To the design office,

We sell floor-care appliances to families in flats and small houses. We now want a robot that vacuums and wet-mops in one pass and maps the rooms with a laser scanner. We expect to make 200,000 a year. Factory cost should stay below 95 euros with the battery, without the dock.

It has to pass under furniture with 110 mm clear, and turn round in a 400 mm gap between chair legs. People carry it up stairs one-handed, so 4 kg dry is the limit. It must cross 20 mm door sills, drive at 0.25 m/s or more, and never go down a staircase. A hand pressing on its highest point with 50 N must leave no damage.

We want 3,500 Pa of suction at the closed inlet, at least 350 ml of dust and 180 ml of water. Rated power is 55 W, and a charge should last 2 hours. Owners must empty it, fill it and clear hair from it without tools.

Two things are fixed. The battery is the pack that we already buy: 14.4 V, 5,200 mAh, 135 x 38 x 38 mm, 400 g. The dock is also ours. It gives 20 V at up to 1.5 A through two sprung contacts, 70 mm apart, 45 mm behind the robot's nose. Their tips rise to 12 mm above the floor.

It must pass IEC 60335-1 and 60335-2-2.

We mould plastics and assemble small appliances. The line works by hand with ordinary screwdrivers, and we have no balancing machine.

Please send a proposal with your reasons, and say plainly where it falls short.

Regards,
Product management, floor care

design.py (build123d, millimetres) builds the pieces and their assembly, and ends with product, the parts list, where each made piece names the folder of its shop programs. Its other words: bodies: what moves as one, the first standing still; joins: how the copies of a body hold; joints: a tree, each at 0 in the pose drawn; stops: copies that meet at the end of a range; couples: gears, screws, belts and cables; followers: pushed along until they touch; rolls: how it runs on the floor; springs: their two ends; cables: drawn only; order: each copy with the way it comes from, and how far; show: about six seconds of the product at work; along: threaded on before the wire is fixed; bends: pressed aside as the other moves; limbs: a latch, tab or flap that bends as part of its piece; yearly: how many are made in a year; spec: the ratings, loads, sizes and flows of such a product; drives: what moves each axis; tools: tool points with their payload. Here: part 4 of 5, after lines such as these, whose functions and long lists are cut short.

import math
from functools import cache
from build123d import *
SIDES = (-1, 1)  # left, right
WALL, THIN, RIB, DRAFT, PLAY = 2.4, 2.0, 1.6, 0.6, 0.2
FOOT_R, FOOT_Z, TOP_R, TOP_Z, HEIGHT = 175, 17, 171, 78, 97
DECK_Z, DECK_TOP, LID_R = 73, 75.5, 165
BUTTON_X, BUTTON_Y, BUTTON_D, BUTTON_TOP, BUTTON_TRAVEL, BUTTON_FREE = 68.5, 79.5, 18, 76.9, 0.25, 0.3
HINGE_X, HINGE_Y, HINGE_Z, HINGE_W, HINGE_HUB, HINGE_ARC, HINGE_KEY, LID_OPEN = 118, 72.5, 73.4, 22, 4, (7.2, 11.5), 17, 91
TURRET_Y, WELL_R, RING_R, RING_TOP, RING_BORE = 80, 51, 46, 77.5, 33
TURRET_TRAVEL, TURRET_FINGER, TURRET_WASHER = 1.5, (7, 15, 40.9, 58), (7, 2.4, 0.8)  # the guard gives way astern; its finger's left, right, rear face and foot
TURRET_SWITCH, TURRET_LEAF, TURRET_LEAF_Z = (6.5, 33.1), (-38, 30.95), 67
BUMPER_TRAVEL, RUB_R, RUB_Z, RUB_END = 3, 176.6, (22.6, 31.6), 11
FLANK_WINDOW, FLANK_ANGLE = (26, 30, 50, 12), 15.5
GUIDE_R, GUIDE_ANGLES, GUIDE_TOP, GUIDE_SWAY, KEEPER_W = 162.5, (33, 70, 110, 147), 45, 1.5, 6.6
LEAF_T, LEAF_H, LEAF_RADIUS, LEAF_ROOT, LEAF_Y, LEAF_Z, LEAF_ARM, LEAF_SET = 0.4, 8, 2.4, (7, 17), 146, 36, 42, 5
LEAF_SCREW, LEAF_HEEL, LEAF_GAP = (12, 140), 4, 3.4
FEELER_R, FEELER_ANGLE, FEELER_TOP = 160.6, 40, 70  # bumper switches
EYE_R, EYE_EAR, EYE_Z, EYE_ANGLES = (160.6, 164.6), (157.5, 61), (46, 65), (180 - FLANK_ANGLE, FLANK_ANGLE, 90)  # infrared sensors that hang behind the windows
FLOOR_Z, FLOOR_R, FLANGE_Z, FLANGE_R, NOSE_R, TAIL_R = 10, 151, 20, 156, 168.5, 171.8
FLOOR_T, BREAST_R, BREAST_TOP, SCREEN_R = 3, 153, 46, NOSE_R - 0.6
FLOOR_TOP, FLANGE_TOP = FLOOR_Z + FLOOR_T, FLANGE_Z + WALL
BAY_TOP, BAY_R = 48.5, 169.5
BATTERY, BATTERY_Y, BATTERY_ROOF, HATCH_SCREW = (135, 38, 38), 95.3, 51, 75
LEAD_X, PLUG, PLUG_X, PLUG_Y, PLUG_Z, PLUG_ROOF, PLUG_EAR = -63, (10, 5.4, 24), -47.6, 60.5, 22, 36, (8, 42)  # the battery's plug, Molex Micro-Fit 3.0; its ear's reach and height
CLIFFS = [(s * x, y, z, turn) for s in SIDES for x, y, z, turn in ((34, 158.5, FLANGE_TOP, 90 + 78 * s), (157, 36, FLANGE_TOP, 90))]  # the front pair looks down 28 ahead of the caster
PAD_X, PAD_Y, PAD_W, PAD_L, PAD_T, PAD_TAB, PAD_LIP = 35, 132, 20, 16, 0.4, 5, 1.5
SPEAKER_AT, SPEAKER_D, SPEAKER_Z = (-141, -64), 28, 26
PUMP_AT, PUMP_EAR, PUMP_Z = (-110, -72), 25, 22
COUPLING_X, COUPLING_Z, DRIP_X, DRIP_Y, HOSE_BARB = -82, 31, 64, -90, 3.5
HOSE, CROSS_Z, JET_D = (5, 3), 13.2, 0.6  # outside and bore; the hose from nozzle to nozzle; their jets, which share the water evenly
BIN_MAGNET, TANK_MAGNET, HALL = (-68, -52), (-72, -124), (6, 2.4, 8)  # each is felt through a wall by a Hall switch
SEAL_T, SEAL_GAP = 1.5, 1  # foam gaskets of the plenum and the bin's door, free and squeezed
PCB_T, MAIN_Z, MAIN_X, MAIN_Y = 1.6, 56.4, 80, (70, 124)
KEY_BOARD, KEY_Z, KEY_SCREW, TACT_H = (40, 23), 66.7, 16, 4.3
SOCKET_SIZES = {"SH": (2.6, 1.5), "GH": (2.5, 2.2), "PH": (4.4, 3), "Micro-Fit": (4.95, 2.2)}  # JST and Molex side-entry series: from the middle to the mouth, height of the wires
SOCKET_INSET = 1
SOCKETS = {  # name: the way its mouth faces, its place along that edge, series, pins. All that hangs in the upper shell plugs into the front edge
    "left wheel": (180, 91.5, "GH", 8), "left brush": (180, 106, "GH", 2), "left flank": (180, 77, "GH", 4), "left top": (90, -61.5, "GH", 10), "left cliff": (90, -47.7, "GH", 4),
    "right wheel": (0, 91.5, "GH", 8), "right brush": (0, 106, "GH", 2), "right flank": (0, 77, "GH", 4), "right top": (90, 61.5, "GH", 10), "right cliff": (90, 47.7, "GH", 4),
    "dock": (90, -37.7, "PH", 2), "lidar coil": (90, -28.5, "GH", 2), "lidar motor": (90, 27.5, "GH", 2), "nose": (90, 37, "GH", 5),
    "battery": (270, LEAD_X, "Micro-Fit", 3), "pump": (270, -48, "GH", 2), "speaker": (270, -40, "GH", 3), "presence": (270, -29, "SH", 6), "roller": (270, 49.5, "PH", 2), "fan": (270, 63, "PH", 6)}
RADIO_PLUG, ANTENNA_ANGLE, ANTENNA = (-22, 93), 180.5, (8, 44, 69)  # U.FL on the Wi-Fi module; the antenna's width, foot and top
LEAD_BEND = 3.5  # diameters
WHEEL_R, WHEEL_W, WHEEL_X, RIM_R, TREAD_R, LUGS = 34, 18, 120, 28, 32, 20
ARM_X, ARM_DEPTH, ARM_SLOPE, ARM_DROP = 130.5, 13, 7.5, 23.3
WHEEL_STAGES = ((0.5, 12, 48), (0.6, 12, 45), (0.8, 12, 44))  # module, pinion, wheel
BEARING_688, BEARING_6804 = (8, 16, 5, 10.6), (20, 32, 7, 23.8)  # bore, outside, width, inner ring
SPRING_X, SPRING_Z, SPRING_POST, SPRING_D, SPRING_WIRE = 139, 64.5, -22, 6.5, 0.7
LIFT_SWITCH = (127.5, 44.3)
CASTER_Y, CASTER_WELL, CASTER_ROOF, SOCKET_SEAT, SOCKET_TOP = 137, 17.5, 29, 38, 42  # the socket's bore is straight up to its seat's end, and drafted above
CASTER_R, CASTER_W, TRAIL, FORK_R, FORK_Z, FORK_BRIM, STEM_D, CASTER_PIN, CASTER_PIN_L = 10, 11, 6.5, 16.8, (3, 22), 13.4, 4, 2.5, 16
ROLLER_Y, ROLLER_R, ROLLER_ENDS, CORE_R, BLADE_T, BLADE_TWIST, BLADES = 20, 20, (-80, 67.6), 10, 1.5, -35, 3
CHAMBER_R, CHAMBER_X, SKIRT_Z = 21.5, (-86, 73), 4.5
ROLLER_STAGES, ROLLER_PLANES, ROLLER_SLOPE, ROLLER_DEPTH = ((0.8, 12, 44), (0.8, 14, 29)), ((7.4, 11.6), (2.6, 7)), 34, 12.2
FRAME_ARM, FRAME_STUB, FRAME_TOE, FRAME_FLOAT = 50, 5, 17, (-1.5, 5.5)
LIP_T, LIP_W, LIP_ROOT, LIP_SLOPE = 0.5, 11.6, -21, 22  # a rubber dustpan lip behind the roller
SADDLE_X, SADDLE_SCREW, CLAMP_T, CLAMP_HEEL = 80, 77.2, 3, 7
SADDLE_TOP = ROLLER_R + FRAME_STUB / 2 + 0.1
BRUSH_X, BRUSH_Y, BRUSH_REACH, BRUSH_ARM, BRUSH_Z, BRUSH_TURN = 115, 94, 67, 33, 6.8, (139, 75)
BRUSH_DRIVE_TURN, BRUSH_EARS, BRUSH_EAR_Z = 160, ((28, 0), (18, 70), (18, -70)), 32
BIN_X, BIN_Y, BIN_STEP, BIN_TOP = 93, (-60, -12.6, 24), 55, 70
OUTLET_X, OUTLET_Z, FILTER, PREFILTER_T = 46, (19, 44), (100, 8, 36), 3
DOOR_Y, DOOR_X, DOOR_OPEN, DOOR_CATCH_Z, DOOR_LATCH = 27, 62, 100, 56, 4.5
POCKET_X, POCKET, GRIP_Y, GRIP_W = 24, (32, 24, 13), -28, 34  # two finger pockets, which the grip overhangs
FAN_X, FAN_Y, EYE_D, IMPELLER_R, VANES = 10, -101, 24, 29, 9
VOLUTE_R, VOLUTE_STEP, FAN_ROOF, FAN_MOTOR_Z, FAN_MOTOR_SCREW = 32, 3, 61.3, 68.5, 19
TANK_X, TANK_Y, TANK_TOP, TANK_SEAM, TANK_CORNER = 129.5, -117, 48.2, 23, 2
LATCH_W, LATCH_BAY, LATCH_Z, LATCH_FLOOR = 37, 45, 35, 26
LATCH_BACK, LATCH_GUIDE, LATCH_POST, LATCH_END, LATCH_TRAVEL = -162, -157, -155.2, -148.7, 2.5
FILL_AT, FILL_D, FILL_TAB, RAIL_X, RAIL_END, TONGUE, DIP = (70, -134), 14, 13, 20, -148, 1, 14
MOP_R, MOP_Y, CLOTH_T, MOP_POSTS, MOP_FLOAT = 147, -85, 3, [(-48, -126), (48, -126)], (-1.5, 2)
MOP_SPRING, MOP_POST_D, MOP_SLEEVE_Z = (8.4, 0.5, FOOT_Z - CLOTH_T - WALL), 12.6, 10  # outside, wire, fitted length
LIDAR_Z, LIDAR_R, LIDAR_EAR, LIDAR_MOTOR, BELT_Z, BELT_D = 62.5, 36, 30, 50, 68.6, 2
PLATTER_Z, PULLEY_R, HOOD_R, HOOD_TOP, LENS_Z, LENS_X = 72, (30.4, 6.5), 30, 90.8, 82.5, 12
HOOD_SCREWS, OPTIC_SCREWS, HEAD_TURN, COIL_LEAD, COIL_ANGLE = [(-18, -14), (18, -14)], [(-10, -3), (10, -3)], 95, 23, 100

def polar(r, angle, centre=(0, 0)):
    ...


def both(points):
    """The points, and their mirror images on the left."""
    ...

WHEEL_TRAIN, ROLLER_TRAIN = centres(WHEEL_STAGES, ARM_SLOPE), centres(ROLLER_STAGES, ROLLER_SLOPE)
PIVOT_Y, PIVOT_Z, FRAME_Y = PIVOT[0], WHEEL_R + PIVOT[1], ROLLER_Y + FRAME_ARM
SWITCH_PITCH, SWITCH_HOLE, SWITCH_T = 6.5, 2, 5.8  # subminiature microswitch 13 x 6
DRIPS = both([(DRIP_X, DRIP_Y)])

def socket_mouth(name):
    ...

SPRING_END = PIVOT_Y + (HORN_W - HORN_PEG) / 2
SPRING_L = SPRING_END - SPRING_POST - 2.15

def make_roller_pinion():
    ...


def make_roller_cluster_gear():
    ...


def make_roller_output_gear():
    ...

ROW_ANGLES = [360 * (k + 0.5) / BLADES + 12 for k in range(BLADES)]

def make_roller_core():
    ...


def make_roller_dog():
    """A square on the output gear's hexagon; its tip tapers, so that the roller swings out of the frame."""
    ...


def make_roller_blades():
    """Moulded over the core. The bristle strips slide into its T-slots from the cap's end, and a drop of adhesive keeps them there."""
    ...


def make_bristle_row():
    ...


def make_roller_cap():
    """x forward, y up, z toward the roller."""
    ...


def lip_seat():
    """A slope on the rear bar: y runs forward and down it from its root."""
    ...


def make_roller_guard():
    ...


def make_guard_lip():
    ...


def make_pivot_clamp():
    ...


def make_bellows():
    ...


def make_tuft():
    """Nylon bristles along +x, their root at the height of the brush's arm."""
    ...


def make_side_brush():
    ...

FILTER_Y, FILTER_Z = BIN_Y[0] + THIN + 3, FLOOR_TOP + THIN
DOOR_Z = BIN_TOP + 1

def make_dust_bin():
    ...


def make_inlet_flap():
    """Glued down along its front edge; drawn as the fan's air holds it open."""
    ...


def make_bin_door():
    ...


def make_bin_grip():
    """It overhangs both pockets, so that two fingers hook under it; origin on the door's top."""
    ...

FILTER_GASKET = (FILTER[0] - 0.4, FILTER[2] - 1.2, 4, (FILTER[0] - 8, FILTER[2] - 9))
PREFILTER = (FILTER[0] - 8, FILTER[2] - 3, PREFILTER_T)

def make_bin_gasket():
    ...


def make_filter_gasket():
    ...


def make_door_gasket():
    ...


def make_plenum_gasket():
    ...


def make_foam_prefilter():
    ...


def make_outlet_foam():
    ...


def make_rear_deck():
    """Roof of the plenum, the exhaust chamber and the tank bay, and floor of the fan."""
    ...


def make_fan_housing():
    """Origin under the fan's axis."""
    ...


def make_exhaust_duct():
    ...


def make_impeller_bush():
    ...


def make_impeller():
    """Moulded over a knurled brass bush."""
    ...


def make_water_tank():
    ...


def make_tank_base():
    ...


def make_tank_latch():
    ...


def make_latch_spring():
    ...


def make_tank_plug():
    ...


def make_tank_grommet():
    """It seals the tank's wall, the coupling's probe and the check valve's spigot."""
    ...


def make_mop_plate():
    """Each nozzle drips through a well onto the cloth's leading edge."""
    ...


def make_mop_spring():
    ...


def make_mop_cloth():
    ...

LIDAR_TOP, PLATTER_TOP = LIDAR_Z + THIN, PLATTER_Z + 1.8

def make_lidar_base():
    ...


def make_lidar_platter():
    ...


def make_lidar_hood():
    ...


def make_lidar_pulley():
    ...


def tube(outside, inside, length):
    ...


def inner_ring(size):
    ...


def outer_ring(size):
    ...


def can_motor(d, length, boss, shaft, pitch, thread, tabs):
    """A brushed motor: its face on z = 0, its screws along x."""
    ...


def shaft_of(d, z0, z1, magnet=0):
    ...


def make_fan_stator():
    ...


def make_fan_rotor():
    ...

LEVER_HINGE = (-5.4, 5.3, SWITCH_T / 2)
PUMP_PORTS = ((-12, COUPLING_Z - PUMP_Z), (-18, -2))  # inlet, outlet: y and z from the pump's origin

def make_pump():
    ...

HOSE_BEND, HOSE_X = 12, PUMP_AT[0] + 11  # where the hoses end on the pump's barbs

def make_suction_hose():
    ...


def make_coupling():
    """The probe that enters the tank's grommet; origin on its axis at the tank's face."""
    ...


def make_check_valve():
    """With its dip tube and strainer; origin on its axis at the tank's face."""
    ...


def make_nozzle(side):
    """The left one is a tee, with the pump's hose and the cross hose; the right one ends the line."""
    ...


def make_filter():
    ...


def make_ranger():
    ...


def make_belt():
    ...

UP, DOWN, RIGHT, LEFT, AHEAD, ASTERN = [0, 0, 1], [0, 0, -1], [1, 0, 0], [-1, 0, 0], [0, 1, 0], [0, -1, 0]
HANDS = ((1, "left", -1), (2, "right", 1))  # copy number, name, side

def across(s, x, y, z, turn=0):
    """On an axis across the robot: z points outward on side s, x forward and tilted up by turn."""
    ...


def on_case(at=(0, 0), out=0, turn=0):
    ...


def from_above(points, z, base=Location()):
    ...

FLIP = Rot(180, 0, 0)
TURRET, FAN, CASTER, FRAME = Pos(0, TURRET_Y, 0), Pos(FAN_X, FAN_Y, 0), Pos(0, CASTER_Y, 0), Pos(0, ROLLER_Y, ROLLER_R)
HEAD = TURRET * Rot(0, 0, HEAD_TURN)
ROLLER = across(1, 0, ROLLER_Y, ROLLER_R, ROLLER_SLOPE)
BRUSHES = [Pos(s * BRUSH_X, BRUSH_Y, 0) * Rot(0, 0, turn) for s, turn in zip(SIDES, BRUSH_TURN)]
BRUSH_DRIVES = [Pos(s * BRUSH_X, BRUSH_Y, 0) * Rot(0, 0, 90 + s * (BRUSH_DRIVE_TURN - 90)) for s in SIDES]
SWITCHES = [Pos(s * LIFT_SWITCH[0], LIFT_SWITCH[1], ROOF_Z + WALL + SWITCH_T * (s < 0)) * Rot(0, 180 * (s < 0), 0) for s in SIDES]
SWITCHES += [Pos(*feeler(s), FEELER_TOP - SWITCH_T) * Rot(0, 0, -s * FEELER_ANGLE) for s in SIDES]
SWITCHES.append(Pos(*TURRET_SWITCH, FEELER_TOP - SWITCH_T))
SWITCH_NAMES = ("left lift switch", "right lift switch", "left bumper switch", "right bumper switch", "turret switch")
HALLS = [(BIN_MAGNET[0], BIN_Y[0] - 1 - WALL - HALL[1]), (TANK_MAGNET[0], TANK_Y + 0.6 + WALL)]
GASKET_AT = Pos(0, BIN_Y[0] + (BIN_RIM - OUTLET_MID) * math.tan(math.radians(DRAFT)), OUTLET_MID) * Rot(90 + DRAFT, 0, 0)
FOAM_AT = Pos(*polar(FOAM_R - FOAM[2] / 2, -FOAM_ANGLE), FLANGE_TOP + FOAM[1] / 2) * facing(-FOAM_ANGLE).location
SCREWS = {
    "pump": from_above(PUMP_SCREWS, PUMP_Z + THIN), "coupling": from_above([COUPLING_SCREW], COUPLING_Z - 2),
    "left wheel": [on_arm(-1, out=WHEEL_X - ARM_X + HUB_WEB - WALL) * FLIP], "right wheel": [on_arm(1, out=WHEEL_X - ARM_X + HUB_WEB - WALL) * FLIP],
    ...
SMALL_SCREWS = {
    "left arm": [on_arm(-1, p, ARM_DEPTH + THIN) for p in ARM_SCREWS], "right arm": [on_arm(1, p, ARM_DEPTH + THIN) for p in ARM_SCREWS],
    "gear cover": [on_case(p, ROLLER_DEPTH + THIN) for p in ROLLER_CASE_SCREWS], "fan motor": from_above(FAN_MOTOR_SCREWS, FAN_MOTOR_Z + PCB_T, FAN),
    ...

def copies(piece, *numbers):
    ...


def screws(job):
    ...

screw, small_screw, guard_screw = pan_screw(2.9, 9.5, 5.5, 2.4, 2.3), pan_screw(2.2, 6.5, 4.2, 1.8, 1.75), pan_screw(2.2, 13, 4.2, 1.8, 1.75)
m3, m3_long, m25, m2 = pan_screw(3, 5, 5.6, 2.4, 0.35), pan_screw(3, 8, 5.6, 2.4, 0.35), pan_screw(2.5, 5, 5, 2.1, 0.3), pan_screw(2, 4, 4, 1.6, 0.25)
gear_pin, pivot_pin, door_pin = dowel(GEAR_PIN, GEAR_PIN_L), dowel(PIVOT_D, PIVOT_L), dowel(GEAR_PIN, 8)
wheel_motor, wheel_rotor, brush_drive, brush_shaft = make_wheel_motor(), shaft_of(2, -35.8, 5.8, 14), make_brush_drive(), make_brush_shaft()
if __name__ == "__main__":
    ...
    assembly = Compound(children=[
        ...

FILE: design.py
        on_case(ROLLER_TRAIN[0], 0, ROLLER_SLOPE + 180) * make_roller_pinion(),  # Roller pinion-1
        on_case(ROLLER_TRAIN[1], 0, ROLLER_SLOPE + 180) * make_roller_cluster_gear(),  # Roller cluster gear-1
        on_case(turn=ROLLER_SLOPE + 180) * make_roller_output_gear(),  # Roller output gear-1
        ROLLER * make_roller_dog(),  # Roller dog-1
        ROLLER * make_roller_core(),  # Roller core-1
        ROLLER * make_roller_blades(),  # Roller blades-1
        *[ROLLER * Rot(0, 0, angle) * make_bristle_row() for angle in ROW_ANGLES],  # Bristle row
        across(1, CHAMBER_X[0] + 0.3, ROLLER_Y, ROLLER_R) * make_roller_cap(),  # Roller cap-1
        FRAME * make_roller_guard(),  # Roller guard-1
        FRAME * lip_seat().location * Pos(0, LIP_W / 2 + PLAY, 0) * make_guard_lip(),  # Guard lip-1
        FRAME * make_bellows(),  # Bellows-1
        *[Pos(s * SADDLE_X, SADDLE_SCREW, SADDLE_TOP) * make_pivot_clamp() for s in SIDES],  # Pivot clamp
        *[place * brush_drive for place in BRUSH_DRIVES],  # Side gearmotor
        *[place * brush_shaft for place in BRUSHES],  # Side gearmotor shaft
        *[place * Pos(0, 0, BRUSH_Z) * make_side_brush() for place in BRUSHES],  # Side brush
        *[place * Pos(0, 0, BRUSH_Z) * Rot(0, 0, 120 * k) * make_tuft() for place in BRUSHES for k in range(3)],  # Bristle tuft
        *[place * Pos(0, 0, BRUSH_Z - 0.6) * FLIP * m3_long for place in BRUSHES],  # Brush screw
        Location() * make_dust_bin(),  # Dust bin-1
        Location() * make_inlet_flap(),  # Inlet flap-1
        Location() * make_bin_door(),  # Bin door-1
        Pos(0, GRIP_Y, BIN_TOP + THIN) * make_bin_grip(),  # Bin grip-1
        Pos(0, 0, BIN_TOP - SEAL_T) * make_door_gasket(),  # Door gasket-1
        *[across(s, DOOR_X - 4, DOOR_Y, DOOR_Z) * door_pin for s in SIDES],  # Door pin
        Pos(0, FILTER_Y, FILTER_Z) * make_filter(),  # HEPA filter-1
        Pos(0, FILTER_Y, FILTER_Z + FILTER[2] - FILTER_GASKET[1] / 2) * Rot(90, 0, 0) * make_filter_gasket(),  # Filter gasket-1
        Pos(0, FILTER_Y + FILTER[1], FILTER_Z + FILTER[2] - PREFILTER[1] / 2) * Rot(-90, 0, 0) * make_foam_prefilter(),  # Foam prefilter-1
        GASKET_AT * make_bin_gasket(),  # Bin gasket-1
        Location() * make_rear_deck(),  # Rear deck-1
        Pos(0, 0, BAY_TOP - SEAL_T) * make_plenum_gasket(),  # Plenum gasket-1
        FAN * make_fan_housing(),  # Fan housing-1
        FAN * Pos(0, 0, FAN_MOTOR_Z) * make_fan_stator(),  # Fan motor-1
        FAN * Pos(0, 0, FAN_MOTOR_Z) * make_fan_rotor(),  # Fan motor rotor-1
        FAN * make_impeller(),  # Impeller-1
        FAN * make_impeller_bush(),  # Impeller bush-1
        Location() * make_exhaust_duct(),  # Exhaust duct-1
        FOAM_AT * make_outlet_foam(),  # Outlet foam-1
        Location() * make_water_tank(),  # Water tank-1
        Location() * make_tank_base(),  # Tank base-1
        Location() * make_tank_latch(),  # Tank latch-1
        Pos(0, LATCH_POST, LATCH_FLOOR) * make_latch_spring(),  # Latch spring-1
        Pos(0, LATCH_POST, LATCH_Z + THIN) * tube(9, 3.2, 0.8),  # Latch washer-1
        Pos(*FILL_AT, TANK_TOP - THIN) * make_tank_plug(),  # Tank plug-1
        Pos(COUPLING_X, TANK_Y - 0.08, COUPLING_Z) * Rot(90, 0, 0) * make_tank_grommet(),  # Tank grommet-1
        Pos(COUPLING_X, TANK_Y, COUPLING_Z) * make_check_valve(),  # Check valve-1
        Location() * make_mop_plate(),  # Mop plate-1
        Location() * make_mop_cloth(),  # Mop cloth-1
        *[place * make_mop_spring() for place in from_above(MOP_POSTS, CLOTH_T + WALL)],  # Mop spring
        Pos(COUPLING_X, TANK_Y, COUPLING_Z) * make_coupling(),  # Water coupling-1
        Pos(*PUMP_AT, PUMP_Z) * make_pump(),  # Water pump-1
        Pos(*DRIPS[0], FLOOR_TOP) * make_nozzle(-1),  # Drip nozzle-1
        Pos(*DRIPS[1], FLOOR_TOP) * make_nozzle(1),  # End nozzle-1
        across(1, 2.8 - DRIP_X, DRIP_Y, CROSS_Z) * tube(*HOSE, 2 * (DRIP_X - 2.8)),  # Cross hose-1
        Location() * make_suction_hose(),  # Suction hose-1
        across(1, HOSE_X, DRIP_Y, PUMP_Z + PUMP_PORTS[1][1]) * tube(*HOSE, -DRIP_X - 4.5 - HOSE_X),  # Feed hose-1
        TURRET * make_lidar_base(),  # Lidar base-1
        TURRET * Pos(0, 0, LIDAR_TOP) * outer_ring(BEARING_6804),  # Lidar bearing outer ring-1
        TURRET * Pos(0, 0, LIDAR_TOP) * inner_ring(BEARING_6804),  # Lidar bearing inner ring-1
        TURRET * Pos(0, 0, LIDAR_TOP) * tube(53, 38, 3),  # Lidar power coil-1
        TURRET * Pos(0, 0, PLATTER_Z - 3) * tube(52, 39, 3),  # Lidar pick-up coil-1
        HEAD * make_lidar_platter(),  # Lidar platter-1
        HEAD * make_ranger(),  # Laser ranger-1
        HEAD * make_lidar_hood(),  # Lidar hood-1
        TURRET * Pos(0, LIDAR_MOTOR, LIDAR_Z) * can_motor(24.4, 12.3, (6, 1.2), 2, 17, 2, 2.5),  # Lidar motor-1
        TURRET * Pos(0, LIDAR_MOTOR, LIDAR_Z) * shaft_of(2, -13, 8),  # Lidar motor rotor-1
        *[place * m2 for place in from_above(both([(8.5, LIDAR_MOTOR)]), LIDAR_TOP, TURRET)],  # Lidar motor screw
        TURRET * Pos(0, LIDAR_MOTOR, 0) * make_lidar_pulley(),  # Lidar pulley-1
        TURRET * Pos(0, 0, BELT_Z) * make_belt(),  # Lidar belt-1
        *[place * screw for job in SCREWS.values() for place in job],  # Screw
        *[place * small_screw for job in SMALL_SCREWS.values() for place in job],  # Small screw
    ])


# ---------------------------------------------------------------- product

BLACK, GLOSS, GREY, WHITE, SMOKED = "#161618 plastic", "#101012 plastic", "dark grey plastic", "white plastic", "dark grey clear"
MADE = {  # material and finish: pieces
    ("PC-ABS V0", BLACK): ["Chassis", "Upper shell", "Battery cover", "Rear deck", "Left wheel cover", "Right wheel cover", "Lidar base"],
    ("ABS", BLACK): ["Bumper keeper", "Exhaust duct", "Tank latch", "Lidar hood"],
    ("PA6-GF30 V0", BLACK): ["Left wheel arm", "Right wheel arm", "Left arm cover", "Right arm cover", "Roller gearcase", "Roller gear cover"],
    ("PC", GLOSS): ["Lid", "Lid hinge", "Front panel"], ("ABS", GLOSS): ["Side panel"], ("PC-ABS", BLACK): ["Bumper", "Turret guard", "Turret ring", "Roller frame", "Lidar platter"],
    ("ABS", GREY): ["Wheel", "Roller guard", "Mop plate"], ("PA6", GREY): ["Roller core"], ("PA6-GF30 V0", GREY): ["Fan housing"],
    ("PC", "#36425f plastic"): ["Strip"], ("PC", "#1c2538 plastic"): ["Button"], ("PC", "#2a2a2e plastic"): ["Front window", "Left flank window", "Right flank window"],
    ("PC", SMOKED): ["Water tank", "Tank base"], ("PC", "clear"): ["Dust bin", "Bin door", "Bin grip"],
    ("acetal (POM)", WHITE): ["Wheel pinion", "Second gear", "Roller pinion", "Roller output gear", "Roller dog", "Roller cap", "Pivot clamp", "Lidar pulley"],
    ("PA6", WHITE): ["First gear", "Axle gear", "Roller cluster gear", "Caster wheel"], ("acetal (POM)", BLACK): ["Caster fork"],
    ("PBT-GF30", WHITE): ["Impeller"], ("PP", BLACK): ["Side brush"], ("TPE", "black rubber"): ["Tyre"], ("rubber NBR", "dark grey rubber"): ["Roller blades", "Guard lip", "Inlet flap"],
    ("silicone", "grey rubber"): ["Bellows", "Tank plug", "Tank grommet"], ("foam", "dark grey foam"): ["Bin gasket", "Filter gasket", "Door gasket", "Plenum gasket", "Foam prefilter", "Outlet foam", "Battery cushion"],
    ("fabric", "grey fabric"): ["Mop cloth"], ("aluminium 5052-H32", "#8f8cc4 anodised aluminium"): ["Turret disc"], ("brass C260", "nickel"): ["Charging pad"],
    ("stainless spring steel 301", "stainless steel"): ["Left leaf spring", "Right leaf spring"], ("spring steel", "steel"): ["Suspension spring"],
    ("stainless steel 304", "stainless steel"): ["Latch spring", "Mop spring"], ("cold-heading steel C10C", "zinc steel"): ["Caster stem"], ("FR4", "green"): ["Main board", "Button board"]}
pieces = {name: {"folder": name.lower().replace(" ", "_"), "material": material, "finish": finish} for (material, finish), names in MADE.items() for name in names}
for name in ("Left leaf spring", "Right leaf spring", "Bellows", "Guard lip", "Inlet flap"):
    pieces[name]["flexible"] = True
pieces["Charging pad"]["set"] = True


def unit(name, material, finish, grams, **more):
    return {"bought": name, "material": material, "finish": finish, "grams": grams, **more}


def face_threads(d, pitch, apart):
    return [{"male": False, "d": d, "pitch": pitch, "from": [s * apart / 2, 0, 0], "to": [s * apart / 2, 0, -3.6]} for s in SIDES]


WHEEL_MOTOR = "brushed DC motor 370, 14.4 V 4 W, 5200 rpm, knurled shaft, with magnetic encoder"
ROLLER_MOTOR, LIDAR_DRIVE = "brushed DC motor 385, 14.4 V 12 W, 9500 rpm, knurled shaft", "brushed DC motor 300, 5 V 0.5 W, 1800 rpm, knurled shaft"

FAN_MOTOR, SIDE_MOTOR = "brushless DC motor 14.4 V 35 W, 25000 rpm, knurled shaft, with driver board", "side brush gear motor 14.4 V 1.5 W, 55:1, 160 rpm"
MICROSWITCH, TACT = "lever microswitch 13 mm, 30 V 0.1 A", "tactile switch 6 x 6 x 4.3, surface mount, 1.6 N"
pieces |= {
    "Screw": {"bought": "TAPPING 2.9x9.5"}, "Small screw": {"bought": "TAPPING 2.2x6.5"}, "Guard screw": {"bought": "TAPPING 2.2x13"},
    "Switch screw": {"bought": "TAPPING 1.6x10"}, "Magnet": {"bought": "MAGNET 8x3"}, "Lid magnet": {"bought": "MAGNET 8x1"},
    "Wheel motor screw": {"bought": "ISO7045 M3x5"}, "Brush screw": {"bought": "ISO7045 M3x8"}, "Roller motor screw": {"bought": "ISO7045 M2.5x5"}, "Lidar motor screw": {"bought": "ISO7045 M2x4"},
    "Gear pin": {"bought": "ISO2338 2x18"}, "Pivot pin": {"bought": "ISO2338 4x60"},
    "Door pin": unit("knurled hinge pin 2 x 8", "stainless steel", "stainless steel", 0.2),
    "Caster pin": unit("knurled hinge pin 2.5 x 16", "stainless steel", "stainless steel", 0.6),
    "Lid pin": unit("knurled hinge pin 1.5 x 40", "stainless steel", "stainless steel", 0.6), "Impeller bush": unit("knurled brass bush 3 x 6 x 7", "brass", "brass", 1.3),
    "Guard washer": unit("large washer 2.4 x 7 x 0.8", "stainless steel", "stainless steel", 0.2),
    "Hall switch": unit("Hall effect switch 3.3 V, potted, with lead", "PBT", "black plastic", 0.3), "Antenna": unit("self-adhesive foil antenna 2.4 GHz, with U.FL lead", "polyimide", "black plastic", 0.3),
    "Caster clip": {"bought": "DIN6799 3.2"}, "Latch washer": unit("large washer 3.2 x 9 x 0.8", "stainless steel", "stainless steel", 0.35),
    "Axle bearing inner ring": {"bought": "BEARING 688"}, "Axle bearing outer ring": {"bought": "BEARING 688"},
    "Lidar bearing inner ring": {"bought": "BEARING 6804"}, "Lidar bearing outer ring": {"bought": "BEARING 6804"},
    "Wheel motor": unit(WHEEL_MOTOR, "steel", "zinc steel", 52, threads=face_threads(3, 0.5, 17)), "Wheel motor rotor": unit(WHEEL_MOTOR, "steel", "steel", 3),
    "Roller motor": unit(ROLLER_MOTOR, "steel", "zinc steel", 74, threads=face_threads(2.5, 0.45, 16)), "Roller motor rotor": unit(ROLLER_MOTOR, "steel", "steel", 1.6),
    "Lidar motor": unit(LIDAR_DRIVE, "steel", "zinc steel", 21, threads=face_threads(2, 0.4, 17)), "Lidar motor rotor": unit(LIDAR_DRIVE, "steel", "steel", 0.5),
    "Fan motor": unit(FAN_MOTOR, "steel", "zinc steel", 28), "Fan motor rotor": unit(FAN_MOTOR, "steel", "steel", 12),
    "Side gearmotor": unit(SIDE_MOTOR, "steel", "zinc steel", 46),
    "Side gearmotor shaft": unit(SIDE_MOTOR, "steel", "steel", 2, threads=[{"male": False, "d": 3, "pitch": 0.5, "from": [0, 0, BRUSH_Z + 1.6], "to": [0, 0, BRUSH_Z + 8.4]}]),
    "Microswitch": unit(MICROSWITCH, "pbt", "black plastic", 0.5), "Microswitch lever": unit(MICROSWITCH, "stainless steel 301", "stainless steel", 0.1),
    "Tactile switch": unit(TACT, "pa6", "black plastic", 0.25), "Tactile switch plunger": unit(TACT, "pom", "grey plastic", 0.03),
    "Battery": unit("lithium-ion battery pack 4S2P 18650, 14.4 V 5200 mAh, with protection board and thermistor", "plastic", "blue plastic", 400),
    "Battery plug": unit("wire-to-wire connector Micro-Fit 3.0, 3 poles, 7 A, with mounting ear", "PA6", "black plastic", 2),
    "Cliff sensor": unit("infrared cliff sensor 3.3 V", "PC", "black plastic", 1.5), "Infrared sensor": unit("infrared wall and dock sensor 3.3 V", "PC", "black plastic", 1),
    "Loudspeaker": unit("loudspeaker 28 mm, 8 ohm, 1 W", "steel", "zinc steel", 5), "Water pump": unit("diaphragm water pump 14.4 V 1.5 W", "PP", "white plastic", 28),
    "Check valve": unit("check valve 4 mm, opens at 3 kPa, with dip tube and strainer", "PP", "white plastic", 0.8),
    "Water coupling": unit("hose coupling probe 4 mm", "POM", "white plastic", 1.3), "Drip nozzle": unit("hose tee nozzle 3 mm, jet 0.6, with mounting ear", "POM", "white plastic", 0.4),
    "End nozzle": unit("hose elbow nozzle 3 mm, jet 0.6, with mounting ear", "POM", "white plastic", 0.4),
    "Cross hose": unit("silicone hose 3 x 5, 122 long", "silicone", "white rubber", 1.8, tube=HOSE[0], flexible=True),
    "Suction hose": unit("silicone hose 3 x 5, 32 long", "silicone", "white rubber", 0.5, tube=HOSE[0], flexible=True), "Feed hose": unit("silicone hose 3 x 5, 30 long", "silicone", "white rubber", 0.5, tube=HOSE[0], flexible=True),
    "HEPA filter": unit("HEPA filter cartridge 100 x 36 x 8, with pull tab", "paper", "white", 10),
    "Bristle row": unit("nylon bristle strip with welded backing", "PA6", "dark grey plastic", 2, flexible=True), "Bristle tuft": unit("nylon bristle tuft, set at 16 degrees", "PA6", "black plastic", 0.2, flexible=True),
    "Laser ranger": unit("laser triangulation sensor module 5 V 1 W, with slotted angle sensor and infrared data LED", "aluminium", "black plastic", 14),
    "Lidar power coil": unit("inductive power transmitter coil 5 V, with driver", "copper", "copper", 9),
    "Lidar pick-up coil": unit("inductive power receiver coil 5 V", "copper", "copper", 7),
    "Lidar belt": unit("round rubber drive belt 2 mm, 217 long", "rubber NBR", "black rubber", 0.8, flexible=True)}


def hinge(name, on, at, axis, **more):
    return {"name": name, "type": "hinge", "on": on, "moves": name, "at": list(at), "axis": list(axis), **more}


def slide(name, on, at, axis, travel, **more):
    return {"name": name, "type": "slide", "on": on, "moves": name, "at": list(at), "axis": axis, "range": [0, travel], **more}


def put(names, way, travel=40, **more):
    return {"put": [names] if isinstance(names, str) else names, "from": way, "travel": travel, **more}


def mesh(follows, drive, stage, between):
    return {"follows": follows, "drive": drive, "ratio": -stage[2] / stage[1], "between": between}


FLANK_PANES = ["Left flank window-1", "Right flank window-1"]
bodies = {
    "chassis": ["Chassis-1"], "lid": ["Lid-1", *copies("Lid hinge", 1, 2), *copies("Lid pin", 1, 2), "Lid magnet-1"],
    "turret": ["Turret guard-1", "Turret ring-1", "Turret disc-1", *copies("Guard screw", 1, 2, 3), *copies("Guard washer", 1, 2, 3)],
    "bumper": ["Bumper-1", "Front window-1", *FLANK_PANES, *copies("Bumper keeper", 1, 2), *screws("keeper")],
    "caster": ["Caster fork-1", "Caster stem-1", "Caster clip-1", "Caster pin-1"], "caster wheel": ["Caster wheel-1"],
    "roller frame": ["Roller frame-1", "Roller gearcase-1", "Roller gear cover-1", "Roller motor-1", *copies("Roller motor screw", 1, 2), "Gear pin-5", "Axle bearing outer ring-3",
                     "Roller cap-1", "Roller guard-1", "Guard lip-1", "Bellows-1", *screws("gearcase"), *screws("gear cover")],
    "roller": ["Roller core-1", "Roller blades-1", *copies("Bristle row", 1, 2, 3), "Roller output gear-1", "Roller dog-1", *screws("dog"), "Axle bearing inner ring-3"],
    "roller gear": ["Roller cluster gear-1"], "roller rotor": ["Roller motor rotor-1", "Roller pinion-1"], "fan": ["Fan motor rotor-1", "Impeller-1", "Impeller bush-1"],
    "lidar": ["Lidar platter-1", "Lidar bearing inner ring-1", "Lidar pick-up coil-1", "Laser ranger-1", "Lidar hood-1", *screws("ranger"), *screws("hood")],
    "lidar rotor": ["Lidar motor rotor-1", "Lidar pulley-1"],
    "bin": ["Dust bin-1", "Inlet flap-1", *copies("Door pin", 1, 2), "HEPA filter-1", "Filter gasket-1", "Foam prefilter-1", "Bin gasket-1", "Magnet-3"], "bin door": ["Bin door-1", "Bin grip-1", "Door gasket-1"],
    "tank": ["Water tank-1", "Tank base-1", "Tank plug-1", "Tank grommet-1", "Check valve-1", "Magnet-2",
             "Latch spring-1", "Latch washer-1", *screws("latch")],
    "tank latch": ["Tank latch-1"], "mop": ["Mop plate-1", "Mop cloth-1", *copies("Mop spring", 1, 2)]}
joints = [
    hinge("lid", "chassis", (0, HINGE_Y, HINGE_Z), LEFT, range=[0, LID_OPEN], holds_by="hand"),  # magnets keep it shut, and it stands open past centre
    slide("bumper", "chassis", (0, GUIDE_R, FLANGE_TOP), ASTERN, BUMPER_TRAVEL),  # its slots also let it give sideways
    slide("turret", "chassis", (0, TURRET_Y, DECK_TOP), ASTERN, TURRET_TRAVEL),
    hinge("caster", "chassis", (0, CASTER_Y, CASTER_ROOF), UP), hinge("caster wheel", "caster", (0, CASTER_Y - TRAIL, CASTER_R), LEFT),
    hinge("roller frame", "chassis", (0, FRAME_Y, ROLLER_R), LEFT, range=list(FRAME_FLOAT), lifted=True, holds_by="load"),  # weight and bellows press it onto the floor
    *[hinge(name, "roller frame", (CHAMBER_X[1], ROLLER_Y + y, ROLLER_R + z), LEFT) for name, (y, z) in zip(("roller rotor", "roller gear", "roller"), ROLLER_TRAIN)][::-1],  # it sweeps astern, onto the lip
    hinge("fan", "chassis", (FAN_X, FAN_Y, FAN_MOTOR_Z), UP),
    hinge("lidar", "chassis", (0, TURRET_Y, BELT_Z), UP), hinge("lidar rotor", "chassis", (0, TURRET_Y + LIDAR_MOTOR, LIDAR_Z), UP),
    slide("bin", "chassis", (0, BIN_Y[1], BIN_STEP), UP, 70, comes_out=True, after={"lid": LID_OPEN}, holds_by="hand"),  # once seated, wedges and gasket hold it
    hinge("bin door", "bin", (0, DOOR_Y, DOOR_Z), LEFT, range=[0, DOOR_OPEN], after={"lid": LID_OPEN, "bin": 70, "door latch": DOOR_LATCH}, holds_by=["Bin door-1", "Dust bin-1"]),
    slide("tank", "chassis", (0, TANK_Y, FOOT_Z), ASTERN, 100, comes_out=True, after={"tank latch": LATCH_TRAVEL}, holds_by=["Tank latch-1", "Rear deck-1"]),
    slide("tank latch", "tank", (0, LATCH_POST, LATCH_Z), DOWN, LATCH_TRAVEL),
    slide("mop", "tank", (0, MOP_POSTS[0][1], MOP_SLEEVE_Z), UP, 0, range=list(MOP_FLOAT), lifted=True, holds_by="load")]  # its springs press it onto the floor with 5 N
joins = [
    *[[c, "Lid-1", "weld"] for c in copies("Lid hinge", 1, 2)], *[[c, "Upper shell-1", "glue"] for c in ["Front panel-1", *copies("Strip", 1, 2), *copies("Side panel", 1, 2)]],
    ["Turret disc-1", "Turret guard-1", "glue"], *[[c, "Bumper-1", "weld"] for c in ["Front window-1", *FLANK_PANES]],
    *[[f"Lid pin-{n}", f"Lid hinge-{n}", "press"] for n in (1, 2)], ["Bin grip-1", "Bin door-1", "weld"],
    ["Lid magnet-1", "Lid-1", "glue"], *[[f"Magnet-{k + 1}", seat, "glue"] for k, seat in enumerate(["Upper shell-1", "Tank base-1", "Dust bin-1"])],
    *[[c, "Chassis-1", "glue"] for c in ("Loudspeaker-1", "Battery cushion-1", "Outlet foam-1", "Antenna-1", *copies("Hall switch", 1, 2))],
    *[[c, "Chassis-1", "stake"] for c in copies("Charging pad", 1, 2)],  # their tabs are bent over
    ["Caster stem-1", "Caster fork-1", "press"], ["Caster pin-1", "Caster fork-1", "press"],
    ["Axle bearing outer ring-3", "Roller gearcase-1", "press"], ["Roller output gear-1", "Axle bearing inner ring-3", "press"],
    ["Roller pinion-1", "Roller motor rotor-1", "press"], ["Roller blades-1", "Roller core-1", "overmould"],
    *[[c, "Roller blades-1", "glue"] for c in copies("Bristle row", 1, 2, 3)],
    ["Roller guard-1", "Roller frame-1", "snap"], ["Guard lip-1", "Roller guard-1", "glue"],
    ["Bellows-1", "Roller frame-1", "press"],  # stretched over the throat, as the hoses are over their barbs
    ["Impeller-1", "Impeller bush-1", "overmould"], ["Impeller bush-1", "Fan motor rotor-1", "press"], *[[c, "Dust bin-1", "press"] for c in copies("Door pin", 1, 2)], ["Bin gasket-1", "Dust bin-1", "glue"], ["Inlet flap-1", "Dust bin-1", "glue"],
    *[[c, "HEPA filter-1", "glue"] for c in ("Foam prefilter-1", "Filter gasket-1")], ["Door gasket-1", "Bin door-1", "glue"], ["Plenum gasket-1", "Rear deck-1", "glue"],
    ["HEPA filter-1", "Dust bin-1", "press"],  # its gasket wedges it in the channels, and it pulls out by hand
    *[[hose, barb, "press"] for hose, end in (("Suction hose-1", "Water coupling-1"), ("Feed hose-1", "Drip nozzle-1")) for barb in (end, "Water pump-1")],
    ["Cross hose-1", "Drip nozzle-1", "press"], ["Cross hose-1", "End nozzle-1", "press"],
    ["Tank base-1", "Water tank-1", "weld"], ["Tank plug-1", "Water tank-1", "press"], ["Tank grommet-1", "Water tank-1", "press"], ["Check valve-1", "Tank grommet-1", "press"],
    ["Mop cloth-1", "Mop plate-1", "glue"],  # hook-and-loop tape: it peels off for washing
    *[[c, "Mop plate-1", "press"] for c in copies("Mop spring", 1, 2)],
    ["Lidar bearing outer ring-1", "Lidar base-1", "press"], ["Lidar platter-1", "Lidar bearing inner ring-1", "press"], ["Lidar pulley-1", "Lidar motor rotor-1", "press"],
    ["Lidar power coil-1", "Lidar base-1", "glue"], ["Lidar pick-up coil-1", "Lidar platter-1", "glue"]]
couples = [
    mesh("roller gear", "roller", ROLLER_STAGES[1], ["Roller cluster gear-1", "Roller output gear-1"]), mesh("roller rotor", "roller gear", ROLLER_STAGES[0], ["Roller pinion-1", "Roller cluster gear-1"]),
    {"follows": "lidar rotor", "drive": "lidar", "between": ["Lidar pulley-1", "Lidar platter-1"], "belt": "Lidar belt-1"}]
drives = [
    {"joint": "roller", "by": ["Roller motor-1", "Roller motor rotor-1"], "rated": 0.05, "peak": 0.17, "speed": 7500},
    {"joint": "fan", "by": ["Fan motor-1", "Fan motor rotor-1"], "rated": 0.011, "peak": 0.02, "speed": 150000},
    {"joint": "lidar", "by": ["Lidar motor-1", "Lidar motor rotor-1"], "rated": 0.004, "peak": 0.011, "speed": 1800}]
stops = [{"joint": "lid", "at": 0, "between": ["Lid-1", "Upper shell-1"]}, {"joint": "lid", "at": LID_OPEN, "between": ["Lid hinge-2", "Upper shell-1"]},
         *[{"joint": "bumper", "at": at, "between": ["Bumper-1", "Chassis-1"]} for at in (0, BUMPER_TRAVEL)],
         *[{"joint": "turret", "at": at, "between": ["Turret ring-1", "Upper shell-1"]} for at in (0, TURRET_TRAVEL)],
         *[{"joint": "mop", "at": at, "between": [part, "Tank base-1"]} for at, part in zip(MOP_FLOAT, ("left mop hook", "Mop plate-1"))],
         *[{"joint": "roller frame", "at": at, "between": ["Roller frame-1", "Chassis-1"]} for at in FRAME_FLOAT],
         {"joint": "tank latch", "at": 0, "between": ["Tank latch-1", "Latch washer-1"]}, {"joint": "tank latch", "at": LATCH_TRAVEL, "between": ["Tank latch-1", "Water tank-1"]}]
springs = [{"copy": "Latch spring-1", "from": ["tank", [0, LATCH_POST, LATCH_FLOOR]], "to": ["tank latch", [0, LATCH_POST, LATCH_Z]]},
           *[{"copy": f"Mop spring-{n}", "from": ["mop", [*at, CLOTH_T + WALL]], "to": ["tank", [*at, FOOT_Z]]} for n, at in enumerate(MOP_POSTS, 1)],
           {"copy": "Left leaf spring-2", "from": ["chassis", [*TURRET_LEAF, TURRET_LEAF_Z]], "to": ["turret", [TURRET_FINGER[0] + 3, TURRET_FINGER[2], TURRET_LEAF_Z - 7]]}]
followers, wheel_steps = [], []

for n, side, s in HANDS:
    arm, wheel, case, out, inward = f"{side} arm", f"{side} wheel", f"{side.title()} wheel arm-1", [s, 0, 0], [-s, 0, 0]
    cover, hood = f"{side.title()} arm cover-1", f"{side.title()} wheel cover-1"
    motor, rotor, driver, first, second, axle, inner, outer, hub, tyre, pivot, spring, switch, lever = (f"{piece}-{n}" for piece in (
        "Wheel motor", "Wheel motor rotor", "Wheel pinion", "First gear", "Second gear", "Axle gear", "Axle bearing inner ring", "Axle bearing outer ring", "Wheel", "Tyre",
        "Pivot pin", "Suspension spring", "Microswitch", "Microswitch lever"))
    pins, motor_fixings, tufts = copies("Gear pin", 2 * n - 1, 2 * n), copies("Wheel motor screw", 2 * n - 1, 2 * n), copies("Bristle tuft", 3 * n - 2, 3 * n - 1, 3 * n)
    train = [f"{side} rotor", f"{side} first gear", f"{side} second gear", wheel]
    bodies |= {arm: [case, cover, motor, outer, *pins, *motor_fixings, *screws(arm)], wheel: [hub, tyre, axle, inner, *screws(wheel)],
               train[2]: [second], train[1]: [first], train[0]: [rotor, driver],
               f"{side} brush": [f"Side brush-{n}", f"Side gearmotor shaft-{n}", f"Brush screw-{n}", *tufts], f"{side} button": [f"Button-{n}", f"Tactile switch plunger-{n}"]}
    joints += [hinge(arm, "chassis", (s * WHEEL_X, PIVOT_Y, PIVOT_Z), RIGHT, range=[0, ARM_DROP], lifted=True),
               *[hinge(name, arm, (s * ARM_X, y, WHEEL_R + z), LEFT) for name, (y, z) in zip(train, WHEEL_TRAIN)][::-1],
               hinge(f"{side} brush", "chassis", (s * BRUSH_X, BRUSH_Y, FLANGE_Z), [0, 0, s]),
               slide(f"{side} button", "chassis", (s * BUTTON_X, BUTTON_Y, DECK_Z), DOWN, BUTTON_TRAVEL, holds_by=[f"Tactile switch plunger-{n}", f"Tactile switch-{n}"])]  # the button only lies on the plunger, whose dome returns it
    joins += [[outer, case, "press"], [driver, rotor, "press"], [axle, inner, "press"], [tyre, hub, "overmould"],
              *[[f"Side brush-{n}", c, "overmould"] for c in tufts], [f"Tactile switch-{n}", f"Button board-{n}", "solder"]]
    gears = [driver, first, second, axle]
    couples += [mesh(train[k], train[k + 1], WHEEL_STAGES[k], gears[k:k + 2]) for k in (2, 1, 0)]
    drives += [{"joint": wheel, "by": [motor, rotor], "rated": 0.15, "peak": 0.6, "speed": 510},
               {"joint": f"{side} brush", "by": [f"Side gearmotor-{n}", f"Side gearmotor shaft-{n}"], "rated": 0.03, "peak": 0.12, "speed": 960}]
    stops += [{"joint": arm, "at": at, "between": [case, hood]} for at in (0, ARM_DROP)]
    leaf_tip = polar(LEAF_ARM, LEAF_SET, (LEAF_ROOT[1] + 1, LEAF_Y + LEAF_T))
    springs += [{"copy": spring, "from": ["chassis", [s * SPRING_X, SPRING_END - SPRING_L, SPRING_Z]], "to": [arm, [s * SPRING_X, SPRING_END, SPRING_Z]]},
                {"copy": f"{side.title()} leaf spring-1", "from": ["chassis", [s * LEAF_SCREW[0], LEAF_SCREW[1], LEAF_Z]], "to": ["bumper", [s * leaf_tip[0], leaf_tip[1], LEAF_Z + 7]]}]
    wheel_steps += [
        {"group": f"{side} tyre", "steps": [{"put": [hub]}, put(tyre, out, in_place="poured")]},
        {"group": f"{side} drive", "steps": [
            {"put": [case]}, put([inner, outer], inward), put(pins, out), put([motor, rotor], inward), put(motor_fixings, out), put(driver, out), put(first, out), put(second, out),
            put(axle, out), put(cover, out), put(screws(arm), out), put(pivot, out, 70), put(f"@{side} tyre", inward), put(screws(wheel), inward)]},
        put(f"@{side} drive", UP, 80), put(hood, UP, 60), put([switch, lever], UP), put(f"Switch screw-{n}", UP), put(spring, UP)]

for k, (name, place, pusher) in enumerate(zip(SWITCH_NAMES, SWITCHES, ("Left wheel arm-1", "Right wheel arm-1", "Bumper-1", "Bumper-1", "Turret ring-1"))):
    bodies[name] = [f"Microswitch lever-{k + 1}"]
    joints.append(hinge(name, "chassis", (place * Pos(*LEVER_HINGE)).position, UP if k == 0 else DOWN, range=[0, 10.5]))
    followers.append({"joint": name, "between": [f"Microswitch lever-{k + 1}", pusher], "toward": -1})

order = [
    {"put": ["Chassis-1"]}, put([*copies("Charging pad", 1, 2), "Battery cushion-1"], DOWN, 60),
    {"group": "pump", "steps": [{"put": ["Water pump-1"]}, put("Feed hose-1", RIGHT), put("Drip nozzle-1", RIGHT)]}, put("@pump", UP, 60),
    put([*copies("Cliff sensor", 1, 2, 3, 4), "Battery plug-1", "End nozzle-1", *copies("Hall switch", 1, 2), "Loudspeaker-1", "Water coupling-1", "Outlet foam-1", "Left leaf spring-1", "Right leaf spring-1"], UP, 60),
    put([*screws("pump"), *screws("coupling"), *screws("ears"), *screws("leaves"), *screws("plug")], UP, 60), put("Suction hose-1", UP, in_place="threaded"),
    put("Cross hose-1", DOWN, in_place="threaded"), put("Antenna-1", RIGHT, 10),
    {"group": "caster", "steps": [{"put": ["Caster fork-1"]}, put("Caster stem-1", DOWN), put("Caster wheel-1", DOWN), put("Caster pin-1", RIGHT)]},
    put("@caster", DOWN, 50), put("Caster clip-1", LEFT, 6),
    *wheel_steps, put(screws("wheel covers"), UP, 60),
    {"group": "roller", "steps": [{"put": ["Roller core-1"]}, put("Roller blades-1", UP, in_place="poured"),
                                  put(copies("Bristle row", 1, 2, 3), LEFT, in_place="threaded"), put("Roller cap-1", LEFT)]},
    {"group": "roller drive", "steps": [
        {"put": ["Roller gearcase-1"]}, put(["Axle bearing inner ring-3", "Axle bearing outer ring-3"], LEFT), put("Gear pin-5", RIGHT), put(["Roller motor-1", "Roller motor rotor-1"], LEFT),
        put(copies("Roller motor screw", 1, 2), RIGHT), put("Roller pinion-1", RIGHT), put("Roller output gear-1", RIGHT), put("Roller dog-1", LEFT), put(screws("dog"), LEFT)]},
    {"group": "roller module", "steps": [
        {"put": ["Roller frame-1"]}, put("@roller", DOWN, 60), put("@roller drive", RIGHT, 60), put(screws("gearcase"), RIGHT), put("Roller cluster gear-1", RIGHT), put("Roller gear cover-1", RIGHT),
        put(screws("gear cover"), RIGHT), put("Bellows-1", UP)]},
    put("@roller module", UP, 80), put(copies("Pivot clamp", 1, 2), UP, 60), put(screws("clamps"), UP, 60),
    *[put([f"Side gearmotor-{n}", f"Side gearmotor shaft-{n}"], UP, 70) for n in (1, 2)], put(screws("brush drives"), UP, 60),
    {"group": "tank", "steps": [
        {"put": ["Water tank-1"]}, put("Tank grommet-1", ASTERN, 12), {"put": ["Check valve-1"], "path": [[0, -5, 0], [0, 0, -40]]}, put("Tank base-1", DOWN),
        put(["Tank plug-1", "Latch spring-1"], UP), put("Tank latch-1", UP), put("Latch washer-1", UP), put(screws("latch"), UP), put("Magnet-2", DOWN)]},
    {"group": "deck", "steps": [{"put": ["Rear deck-1"]}, put("Plenum gasket-1", DOWN)]}, put("@tank", ASTERN, 110), put("@deck", UP), put(screws("deck"), UP),
    {"group": "impeller", "steps": [{"put": ["Impeller bush-1"]}, put("Impeller-1", UP)]},
    {"group": "fan", "steps": [  # the nest holds the motor, with the shaft's rear end on its anvil, and is open at the three screws
        {"put": ["Fan motor rotor-1", "Fan motor-1"]}, put("Fan housing-1", DOWN), put(screws("fan motor"), UP), put("@impeller", DOWN)]},
    put("@fan", UP), put("Exhaust duct-1", UP), put(screws("fan"), UP), put("Main board-1", UP), put(screws("main board"), UP),
    {"group": "lidar head", "steps": [{"put": ["Lidar platter-1"]}, put("Lidar pick-up coil-1", DOWN), put("Laser ranger-1", UP), put(screws("ranger"), UP), put("Lidar hood-1", UP), put(screws("hood"), UP)]},
    {"group": "lidar", "steps": [
        {"put": ["Lidar base-1"]}, put(["Lidar bearing inner ring-1", "Lidar bearing outer ring-1"], UP), put("Lidar power coil-1", UP), put(["Lidar motor-1", "Lidar motor rotor-1"], DOWN),
        put(copies("Lidar motor screw", 1, 2), UP), put("Lidar pulley-1", UP), put("@lidar head", UP), put("Lidar belt-1", UP, in_place="wound")]},
    *[{"group": f"{side} key", "steps": [{"put": [f"Button board-{n}"]}, put([f"Tactile switch-{n}", f"Tactile switch plunger-{n}"], UP)]} for n, side, _ in HANDS],
    {"group": "top", "steps": [
        {"put": ["Upper shell-1"]}, *[put(f"Side panel-{n}", [s, 0, 0], 60) for n, _, s in HANDS], put("Turret ring-1", UP), put("Turret guard-1", UP),
        put(copies("Guard washer", 1, 2, 3), DOWN), put(copies("Guard screw", 1, 2, 3), DOWN), put(["Turret disc-1", "Magnet-1"], UP),
        put(copies("Button", 1, 2), DOWN), put("@left key", DOWN), put("@right key", DOWN), put(screws("button boards"), DOWN),
        *[put([f"Microswitch-{n}", f"Microswitch lever-{n}"], DOWN) for n in (3, 4, 5)], put(copies("Switch screw", 3, 4, 5), DOWN),
        put(["Left leaf spring-2", *copies("Infrared sensor", 1, 2, 3)], DOWN), put([*screws("turret leaf"), *screws("eyes")], DOWN), put("@lidar", DOWN, 60), put(screws("lidar"), DOWN)]},
    put("@top", UP, 80), put(screws("shell"), DOWN, 70),  # its leads reach with the shell held up, and their sockets stay open to the front until the bumper goes on
    {"group": "filter", "steps": [{"put": ["HEPA filter-1"]}, put("Filter gasket-1", ASTERN), put("Foam prefilter-1", AHEAD)]},
    {"group": "door", "steps": [{"put": ["Bin door-1"]}, put("Bin grip-1", UP), put("Door gasket-1", DOWN)]},
    {"group": "bin", "steps": [{"put": ["Dust bin-1"]}, put("Magnet-3", DOWN), put("Inlet flap-1", UP), put("@filter", UP, 70), put("Bin gasket-1", ASTERN), put("@door", UP, 30), *[put(f"Door pin-{n}", [s, 0, 0]) for n, _, s in HANDS]]},
    put("@bin", UP, 80), {"group": "lid", "steps": [{"put": ["Lid-1"]}, put([*copies("Lid hinge", 1, 2), "Lid magnet-1"], DOWN)]}, put("@lid", UP),
    *[put(f"Lid pin-{n}", [s, 0, 0], 60) for n, _, s in HANDS], put(copies("Strip", 1, 2), UP), put("Front panel-1", UP),
    {"group": "bumper", "steps": [{"put": ["Bumper-1"]}, put("Front window-1", ASTERN), *[put(FLANK_PANES[n - 1], [-s, 0, 0]) for n, _, s in HANDS]]},
    {"put": ["@bumper"], "path": [[0, 0, 3.2], [0, 190, 0]]}, put(copies("Bumper keeper", 1, 2), DOWN), put(screws("keeper"), DOWN),
    put("Battery-1", DOWN, 60), put("Battery cover-1", DOWN), put(screws("battery"), DOWN),
    {"group": "guard", "steps": [{"put": ["Roller guard-1"]}, put("Guard lip-1", DOWN)]}, put("@guard", DOWN),
    *[step for n, side, _ in HANDS for step in (
        {"group": f"{side} brush", "steps": [{"put": [f"Side brush-{n}"]}, put(copies("Bristle tuft", 3 * n - 2, 3 * n - 1, 3 * n), UP, in_place="poured")]}, put(f"@{side} brush", DOWN))],
    put(copies("Brush screw", 1, 2), DOWN),
    {"group": "mop", "steps": [{"put": ["Mop plate-1"]}, put(copies("Mop spring", 1, 2), UP), put("Mop cloth-1", DOWN)]}, put("@mop", DOWN)]


def wire(d, corners, end="chassis", finish="black rubber", side=1, start="chassis"):
    """A wire along the corners, which are rounded; its end lies on the body named. side -1 mirrors it to the left."""
    points = [Vector(side * x, y, z) for x, y, z in corners]
    ways = [(b - a).normalized() for a, b in zip(points, points[1:])]
    through = [[start, list(points[0]), list(ways[0])]]
    for corner, before, after in zip(points[1:], ways, ways[1:]):
        reach = LEAD_BEND * d * math.tan(math.radians(before.get_angle(after) / 2))
        through += [[start, list(corner - before * reach), list(before)], [start, list(corner + after * reach), list(after)]]
    return {"d": d, "finish": finish, "through": [*through, [end, list(points[-1]), list(ways[-1])]]}


def twin(d, corners, end="chassis", finish="red rubber", side=1, start="chassis"):
    points = [Vector(corner) for corner in corners]
    ways = [(b - a).normalized() for a, b in zip(points, points[1:])]
    gaps = [(ways[0].cross(Vector(UP)) if abs(ways[0].Z) < 0.9 else Vector(RIGHT)).normalized() * (d / 2 + 0.05)]
    for before, after in zip(ways, ways[1:] + ways[-1:]):  # each corner is mitred
        gaps.append(gaps[-1] - before * (gaps[-1].dot(before + after) / before.dot(before + after)))
    return [wire(d, [p + gap * s for p, gap in zip(points, gaps)], end, colour, side, start) for s, colour in zip(SIDES, (finish, "black rubber"))]


def from_socket(name, run, aside=0):
    """The first two corners of a lead: the mouth of its socket on the main board, and the end of a straight run from there."""
    way, _, series, _ = SOCKETS[name]
    mouth, z = polar(aside, way + 90, socket_mouth(name)), MAIN_Z + PCB_T + SOCKET_SIZES[series][1]
    return [(*mouth, z), (*polar(run, way, mouth), z)]


def with_slack(name, aside, lane):
    """A lead into the upper shell leaves its socket through a hanging loop, which lets the shell be lifted 80, and rises to the height lane."""
    mouth, (x, y, z) = from_socket(name, 4, aside)
    return [mouth, (x, y, z), (x, y, LOOP_Z), (x, y + LOOP_W, LOOP_Z), (x, y + LOOP_W, lane)]


# Rails, all on the main board
#   CELLS  14.4 V, 4.6 A at most: the battery pack (its plug in the bay, then J1, both 7 A: plus, minus and the thermistor), through the 6.3 A fuse F1
#   DOCK   20 V, 1.5 A: the two charging pads (J2). Charger U9 feeds CELLS and regulates by itself: 16.8 V, and 0.6 A until U1 asks for 1.5 A or for none
#   VBAT   CELLS through the main switch Q9. The right button or the dock turns it on, U1 holds it on and lets it go; off, the board draws microamps
#   +5V    2 A: step-down converter U4, for the lidar, its motor and the amplifier
#   +3V3   0.8 A: regulator U5, for controller U1, mapping and Wi-Fi module U2, gyro U3 and all sensors
# Loads and inputs, each with its lead and its own contacts; no plug serves both the chassis and the upper shell, and the bumper has no lead
#   wheel motors, 0.3 A, limited to 0.7 A    H bridges U6, U7, which also brake; encoders and lift switches to U1    wheel sockets J3, J4
#   side brushes, 0.1 A, cut off at 0.3 A    transistors Q3, Q4, each with a shunt that U1 reads                      brush sockets J5, J6
#   roller, 0.8 A, cut off at 2 A            transistor Q5 and its shunt                                              J7
#   fan, 2.4 A                               its own driver on VBAT; speed input and pulse output to U1               J8
#   pump, 0.1 A; lidar motor, 0.1 A          transistors Q6, Q7                                                       J9, J10
#   lidar coil, 0.3 A                        transistor Q10; the head's data come by light
#   loudspeaker, 1 W                         amplifier U8                                                             J12
#   buttons, bumper switches, wall sensors   inputs of U1, emitters on Q8                                             top sockets J13, J14
#   side and front cliff sensors             inputs of U1, emitters on Q8                                             J15, J16; J17, J18
#   dock receiver, turret switch             inputs of U1                                                             J19
#   Hall switches of bin and tank            inputs of U1 and U2: no fan without the bin, no pump without the tank    J20
#   antenna                                  the U.FL socket of U2
# It has no emergency stop: either button, or a lift switch, makes U1 cut all drives.
RED, BLACK_WIRE, PALE = "red rubber", "black rubber", "white rubber"
ENCODER = (ARM_X - 32.4, WHEEL_TRAIN[0][0], WHEEL_R + WHEEL_TRAIN[0][1] + 12)
BRUSH_TABS = [polar(8, BRUSH_DRIVE_TURN + 90 * s, polar(9, BRUSH_DRIVE_TURN, (BRUSH_X, BRUSH_Y))) for s in SIDES]
ROLLER_TABS = [polar(9.2 * s, ROLLER_SLOPE, (ROLLER_Y + ROLLER_TRAIN[0][0], ROLLER_R + ROLLER_TRAIN[0][1])) for s in SIDES]
PAD_TIP, WALL_EYE, FEELER_TAB = (PAD_X - PAD_W / 2 + 1, PAD_Y, FLOOR_TOP + PAD_T), polar(6, FLANK_ANGLE - 90, polar(sum(EYE_R) / 2, FLANK_ANGLE)), 90 - FEELER_ANGLE
HIGH_LANE, KEY_WIRES, SWITCH_WIRES, LOOP_Z, LOOP_W = 70, KEY_Z + PCB_T + SOCKET_SIZES["SH"][1], FEELER_TOP - SWITCH_T / 2, 24, 6.2
COIL_HOLE, HALL_TOPS = polar(COIL_LEAD, COIL_ANGLE, (0, TURRET_Y)), [(x, y + HALL[1] / 2) for x, y in HALLS]

cables = [
    *[wire(d, way, finish=colour) for d, x, colour in ((1.8, 3, RED), (1.2, 0, PALE), (1.8, -3, BLACK_WIRE)) for way in (
        [*from_socket("battery", MAIN_Y[0] + SOCKET_INSET - PLUG_Y, x), (PLUG_X + x, PLUG_Y, 52), (PLUG_X + x, PLUG_Y, PLUG_Z + PLUG[2])],
        [(PLUG_X + x, PLUG_Y, PLUG_Z), (PLUG_X + x, PLUG_Y, 14), (-28, 69 - x, 14), (-28, 69 - x, 32), (-64, 69 - x, 32), (-64 + x, BATTERY_Y - BATTERY[1] / 2, 22)])],  # 100 long: the pack is laid aside to reach the plug
    wire(1.6, [*from_socket("dock", 8, 1), (-PAD_TIP[0], *PAD_TIP[1:])], finish=RED),
    wire(1.6, [*from_socket("dock", 7, -1), (-33, 130, 44), (PAD_TIP[0], 130, 44), PAD_TIP]),
    *twin(0.8, [*with_slack("lidar coil", 0, 61), (-21, 127, 61), (-19, 113, 61), (*COIL_HOLE, 61), (*COIL_HOLE, LIDAR_TOP)]),
    *twin(0.8, [(HEAD * Pos(0, y, z)).position for y, z in ((-COIL_LEAD, PLATTER_Z), (-COIL_LEAD, LENS_Z), (1.8, LENS_Z))], "lidar", start="lidar"),
    *twin(1.4, [*from_socket("fan", 10), (70, 46, 66), (99, 32, 65.5), (99, -68, 66), (FAN_X, -68, 71), (FAN_X, FAN_Y + 13, 71)]),
    *twin(0.9, [*from_socket("pump", 14), (-70, 34, 64), (-100, 34, 64), (-100, -25, 64), (-103, -41, 28), (-105, PUMP_AT[1] + 19, 28)]),
    *twin(0.9, [*from_socket("speaker", 16), (-68, 32, 66), (-103, 32, 66), (-103, -46, 66), (-131, -55, 45), (-131, -55, SPEAKER_Z + 1.4)]),
    *twin(0.8, [*from_socket("presence", 9, -1.5), (-46, 50, 59.5), (-68, 37, 68.5), (-99, 37, 68.5), (-99, -67, 68.5), (*HALL_TOPS[0], 40), (*HALL_TOPS[0], FLOOR_TOP + HALL[2])], finish=PALE),
    *twin(0.8, [*from_socket("presence", 11, 1.5), (-45, 48, 59.5), (-67, 35, 70.5), (-102, 35, 70.5), (-102, -70, 70.5), (-84, -96, 42), (*HALL_TOPS[1], 42), (*HALL_TOPS[1], FLOOR_TOP + HALL[2])], finish=PALE),
    wire(1.1, [(*RADIO_PLUG, 61.8), (-47, RADIO_PLUG[1], 61.8), (-47, 56, 66), (-96, 40, 66), (-106, 28, HIGH_LANE), (-150, 28, HIGH_LANE), (-150, -1.4, 66), (WALL - SCREEN_R, -1.4, 66)]),
    *twin(0.8, [*with_slack("nose", 1.5, 58), (24, sum(EYE_R) / 2, 58), (6, sum(EYE_R) / 2, 58)], finish=PALE),
    *twin(0.8, [*with_slack("nose", -2, HIGH_LANE), (46.6, 110, HIGH_LANE), (46.6, 29.6, HIGH_LANE), (24, 29.6, SWITCH_WIRES), (TURRET_SWITCH[0] + 5.3, 29.6, SWITCH_WIRES)], finish=PALE)]
for s, colour, (y, z) in zip(SIDES, (BLACK_WIRE, RED), ROLLER_TABS):
    tab = TURRET_Y + LIDAR_MOTOR + 8.1 * s
    cables += [wire(1.2, [*from_socket("roller", 9 - s, s), (26, MAIN_Y[0] - 8 + s, 61), (22, y, z), (CHAMBER_X[1] - 42.8, y, z)], "roller frame", colour),
               wire(0.8, [*with_slack("lidar motor", -0.6 * s, 48.7), (17, tab, 48.7), (1.3, tab, 48.7)], finish=colour)]
for _, side, s in HANDS:
    cables += [
        *twin(1.3, [*from_socket("right wheel", ENCODER[0] - MAIN_X + SOCKET_INSET, -1), (*ENCODER[:2], 70.5), ENCODER], f"{side} arm", side=s),
        *twin(0.8, [*from_socket("right wheel", 25, 3.5), (104, LIFT_SWITCH[1] - 4.2, 60.8), (LIFT_SWITCH[0] - 5.3, LIFT_SWITCH[1] - 4.2, 60.8)], finish=PALE, side=s),
        *[wire(0.9, [*from_socket("right brush", 12, aside), (96, tab[1], 54.6), (*tab, 54.6)], finish=colour, side=s) for tab, aside, colour in zip(BRUSH_TABS, (0.6, -0.6), (RED, BLACK_WIRE))],
        *twin(0.8, [*from_socket("right flank", 13), (92, 31, HIGH_LANE), (CLIFFS[-1][0], 31, HIGH_LANE), (CLIFFS[-1][0], 31, FLANGE_TOP + 8)], finish=PALE, side=s),
        *twin(0.8, [*from_socket("right cliff", 12), (*CLIFFS[-2][:2], 52), (*CLIFFS[-2][:2], FLANGE_TOP + 8)], finish=PALE, side=s),
        *twin(0.8, [*with_slack("right top", 3.8, KEY_WIRES), (BUTTON_X, 112, KEY_WIRES), (BUTTON_X, BUTTON_Y + KEY_BOARD[1] / 2 - SOCKET_INSET, KEY_WIRES)], finish=PALE, side=s),
        *twin(0.8, [*with_slack("right top", 0, 65), (70, 117, 65), *[(*polar(FEELER_R - r, FEELER_TAB), SWITCH_WIRES) for r in (19, 5)]], finish=PALE, side=s),
        *twin(0.8, [*with_slack("right top", -3.8, 67.5), (71, 119, 67.5), (95, 102, HIGH_LANE), (95, 33.6, HIGH_LANE), (160, 33.6, HIGH_LANE), (160, 33.6, 58), (*WALL_EYE, 58)], finish=PALE, side=s)]
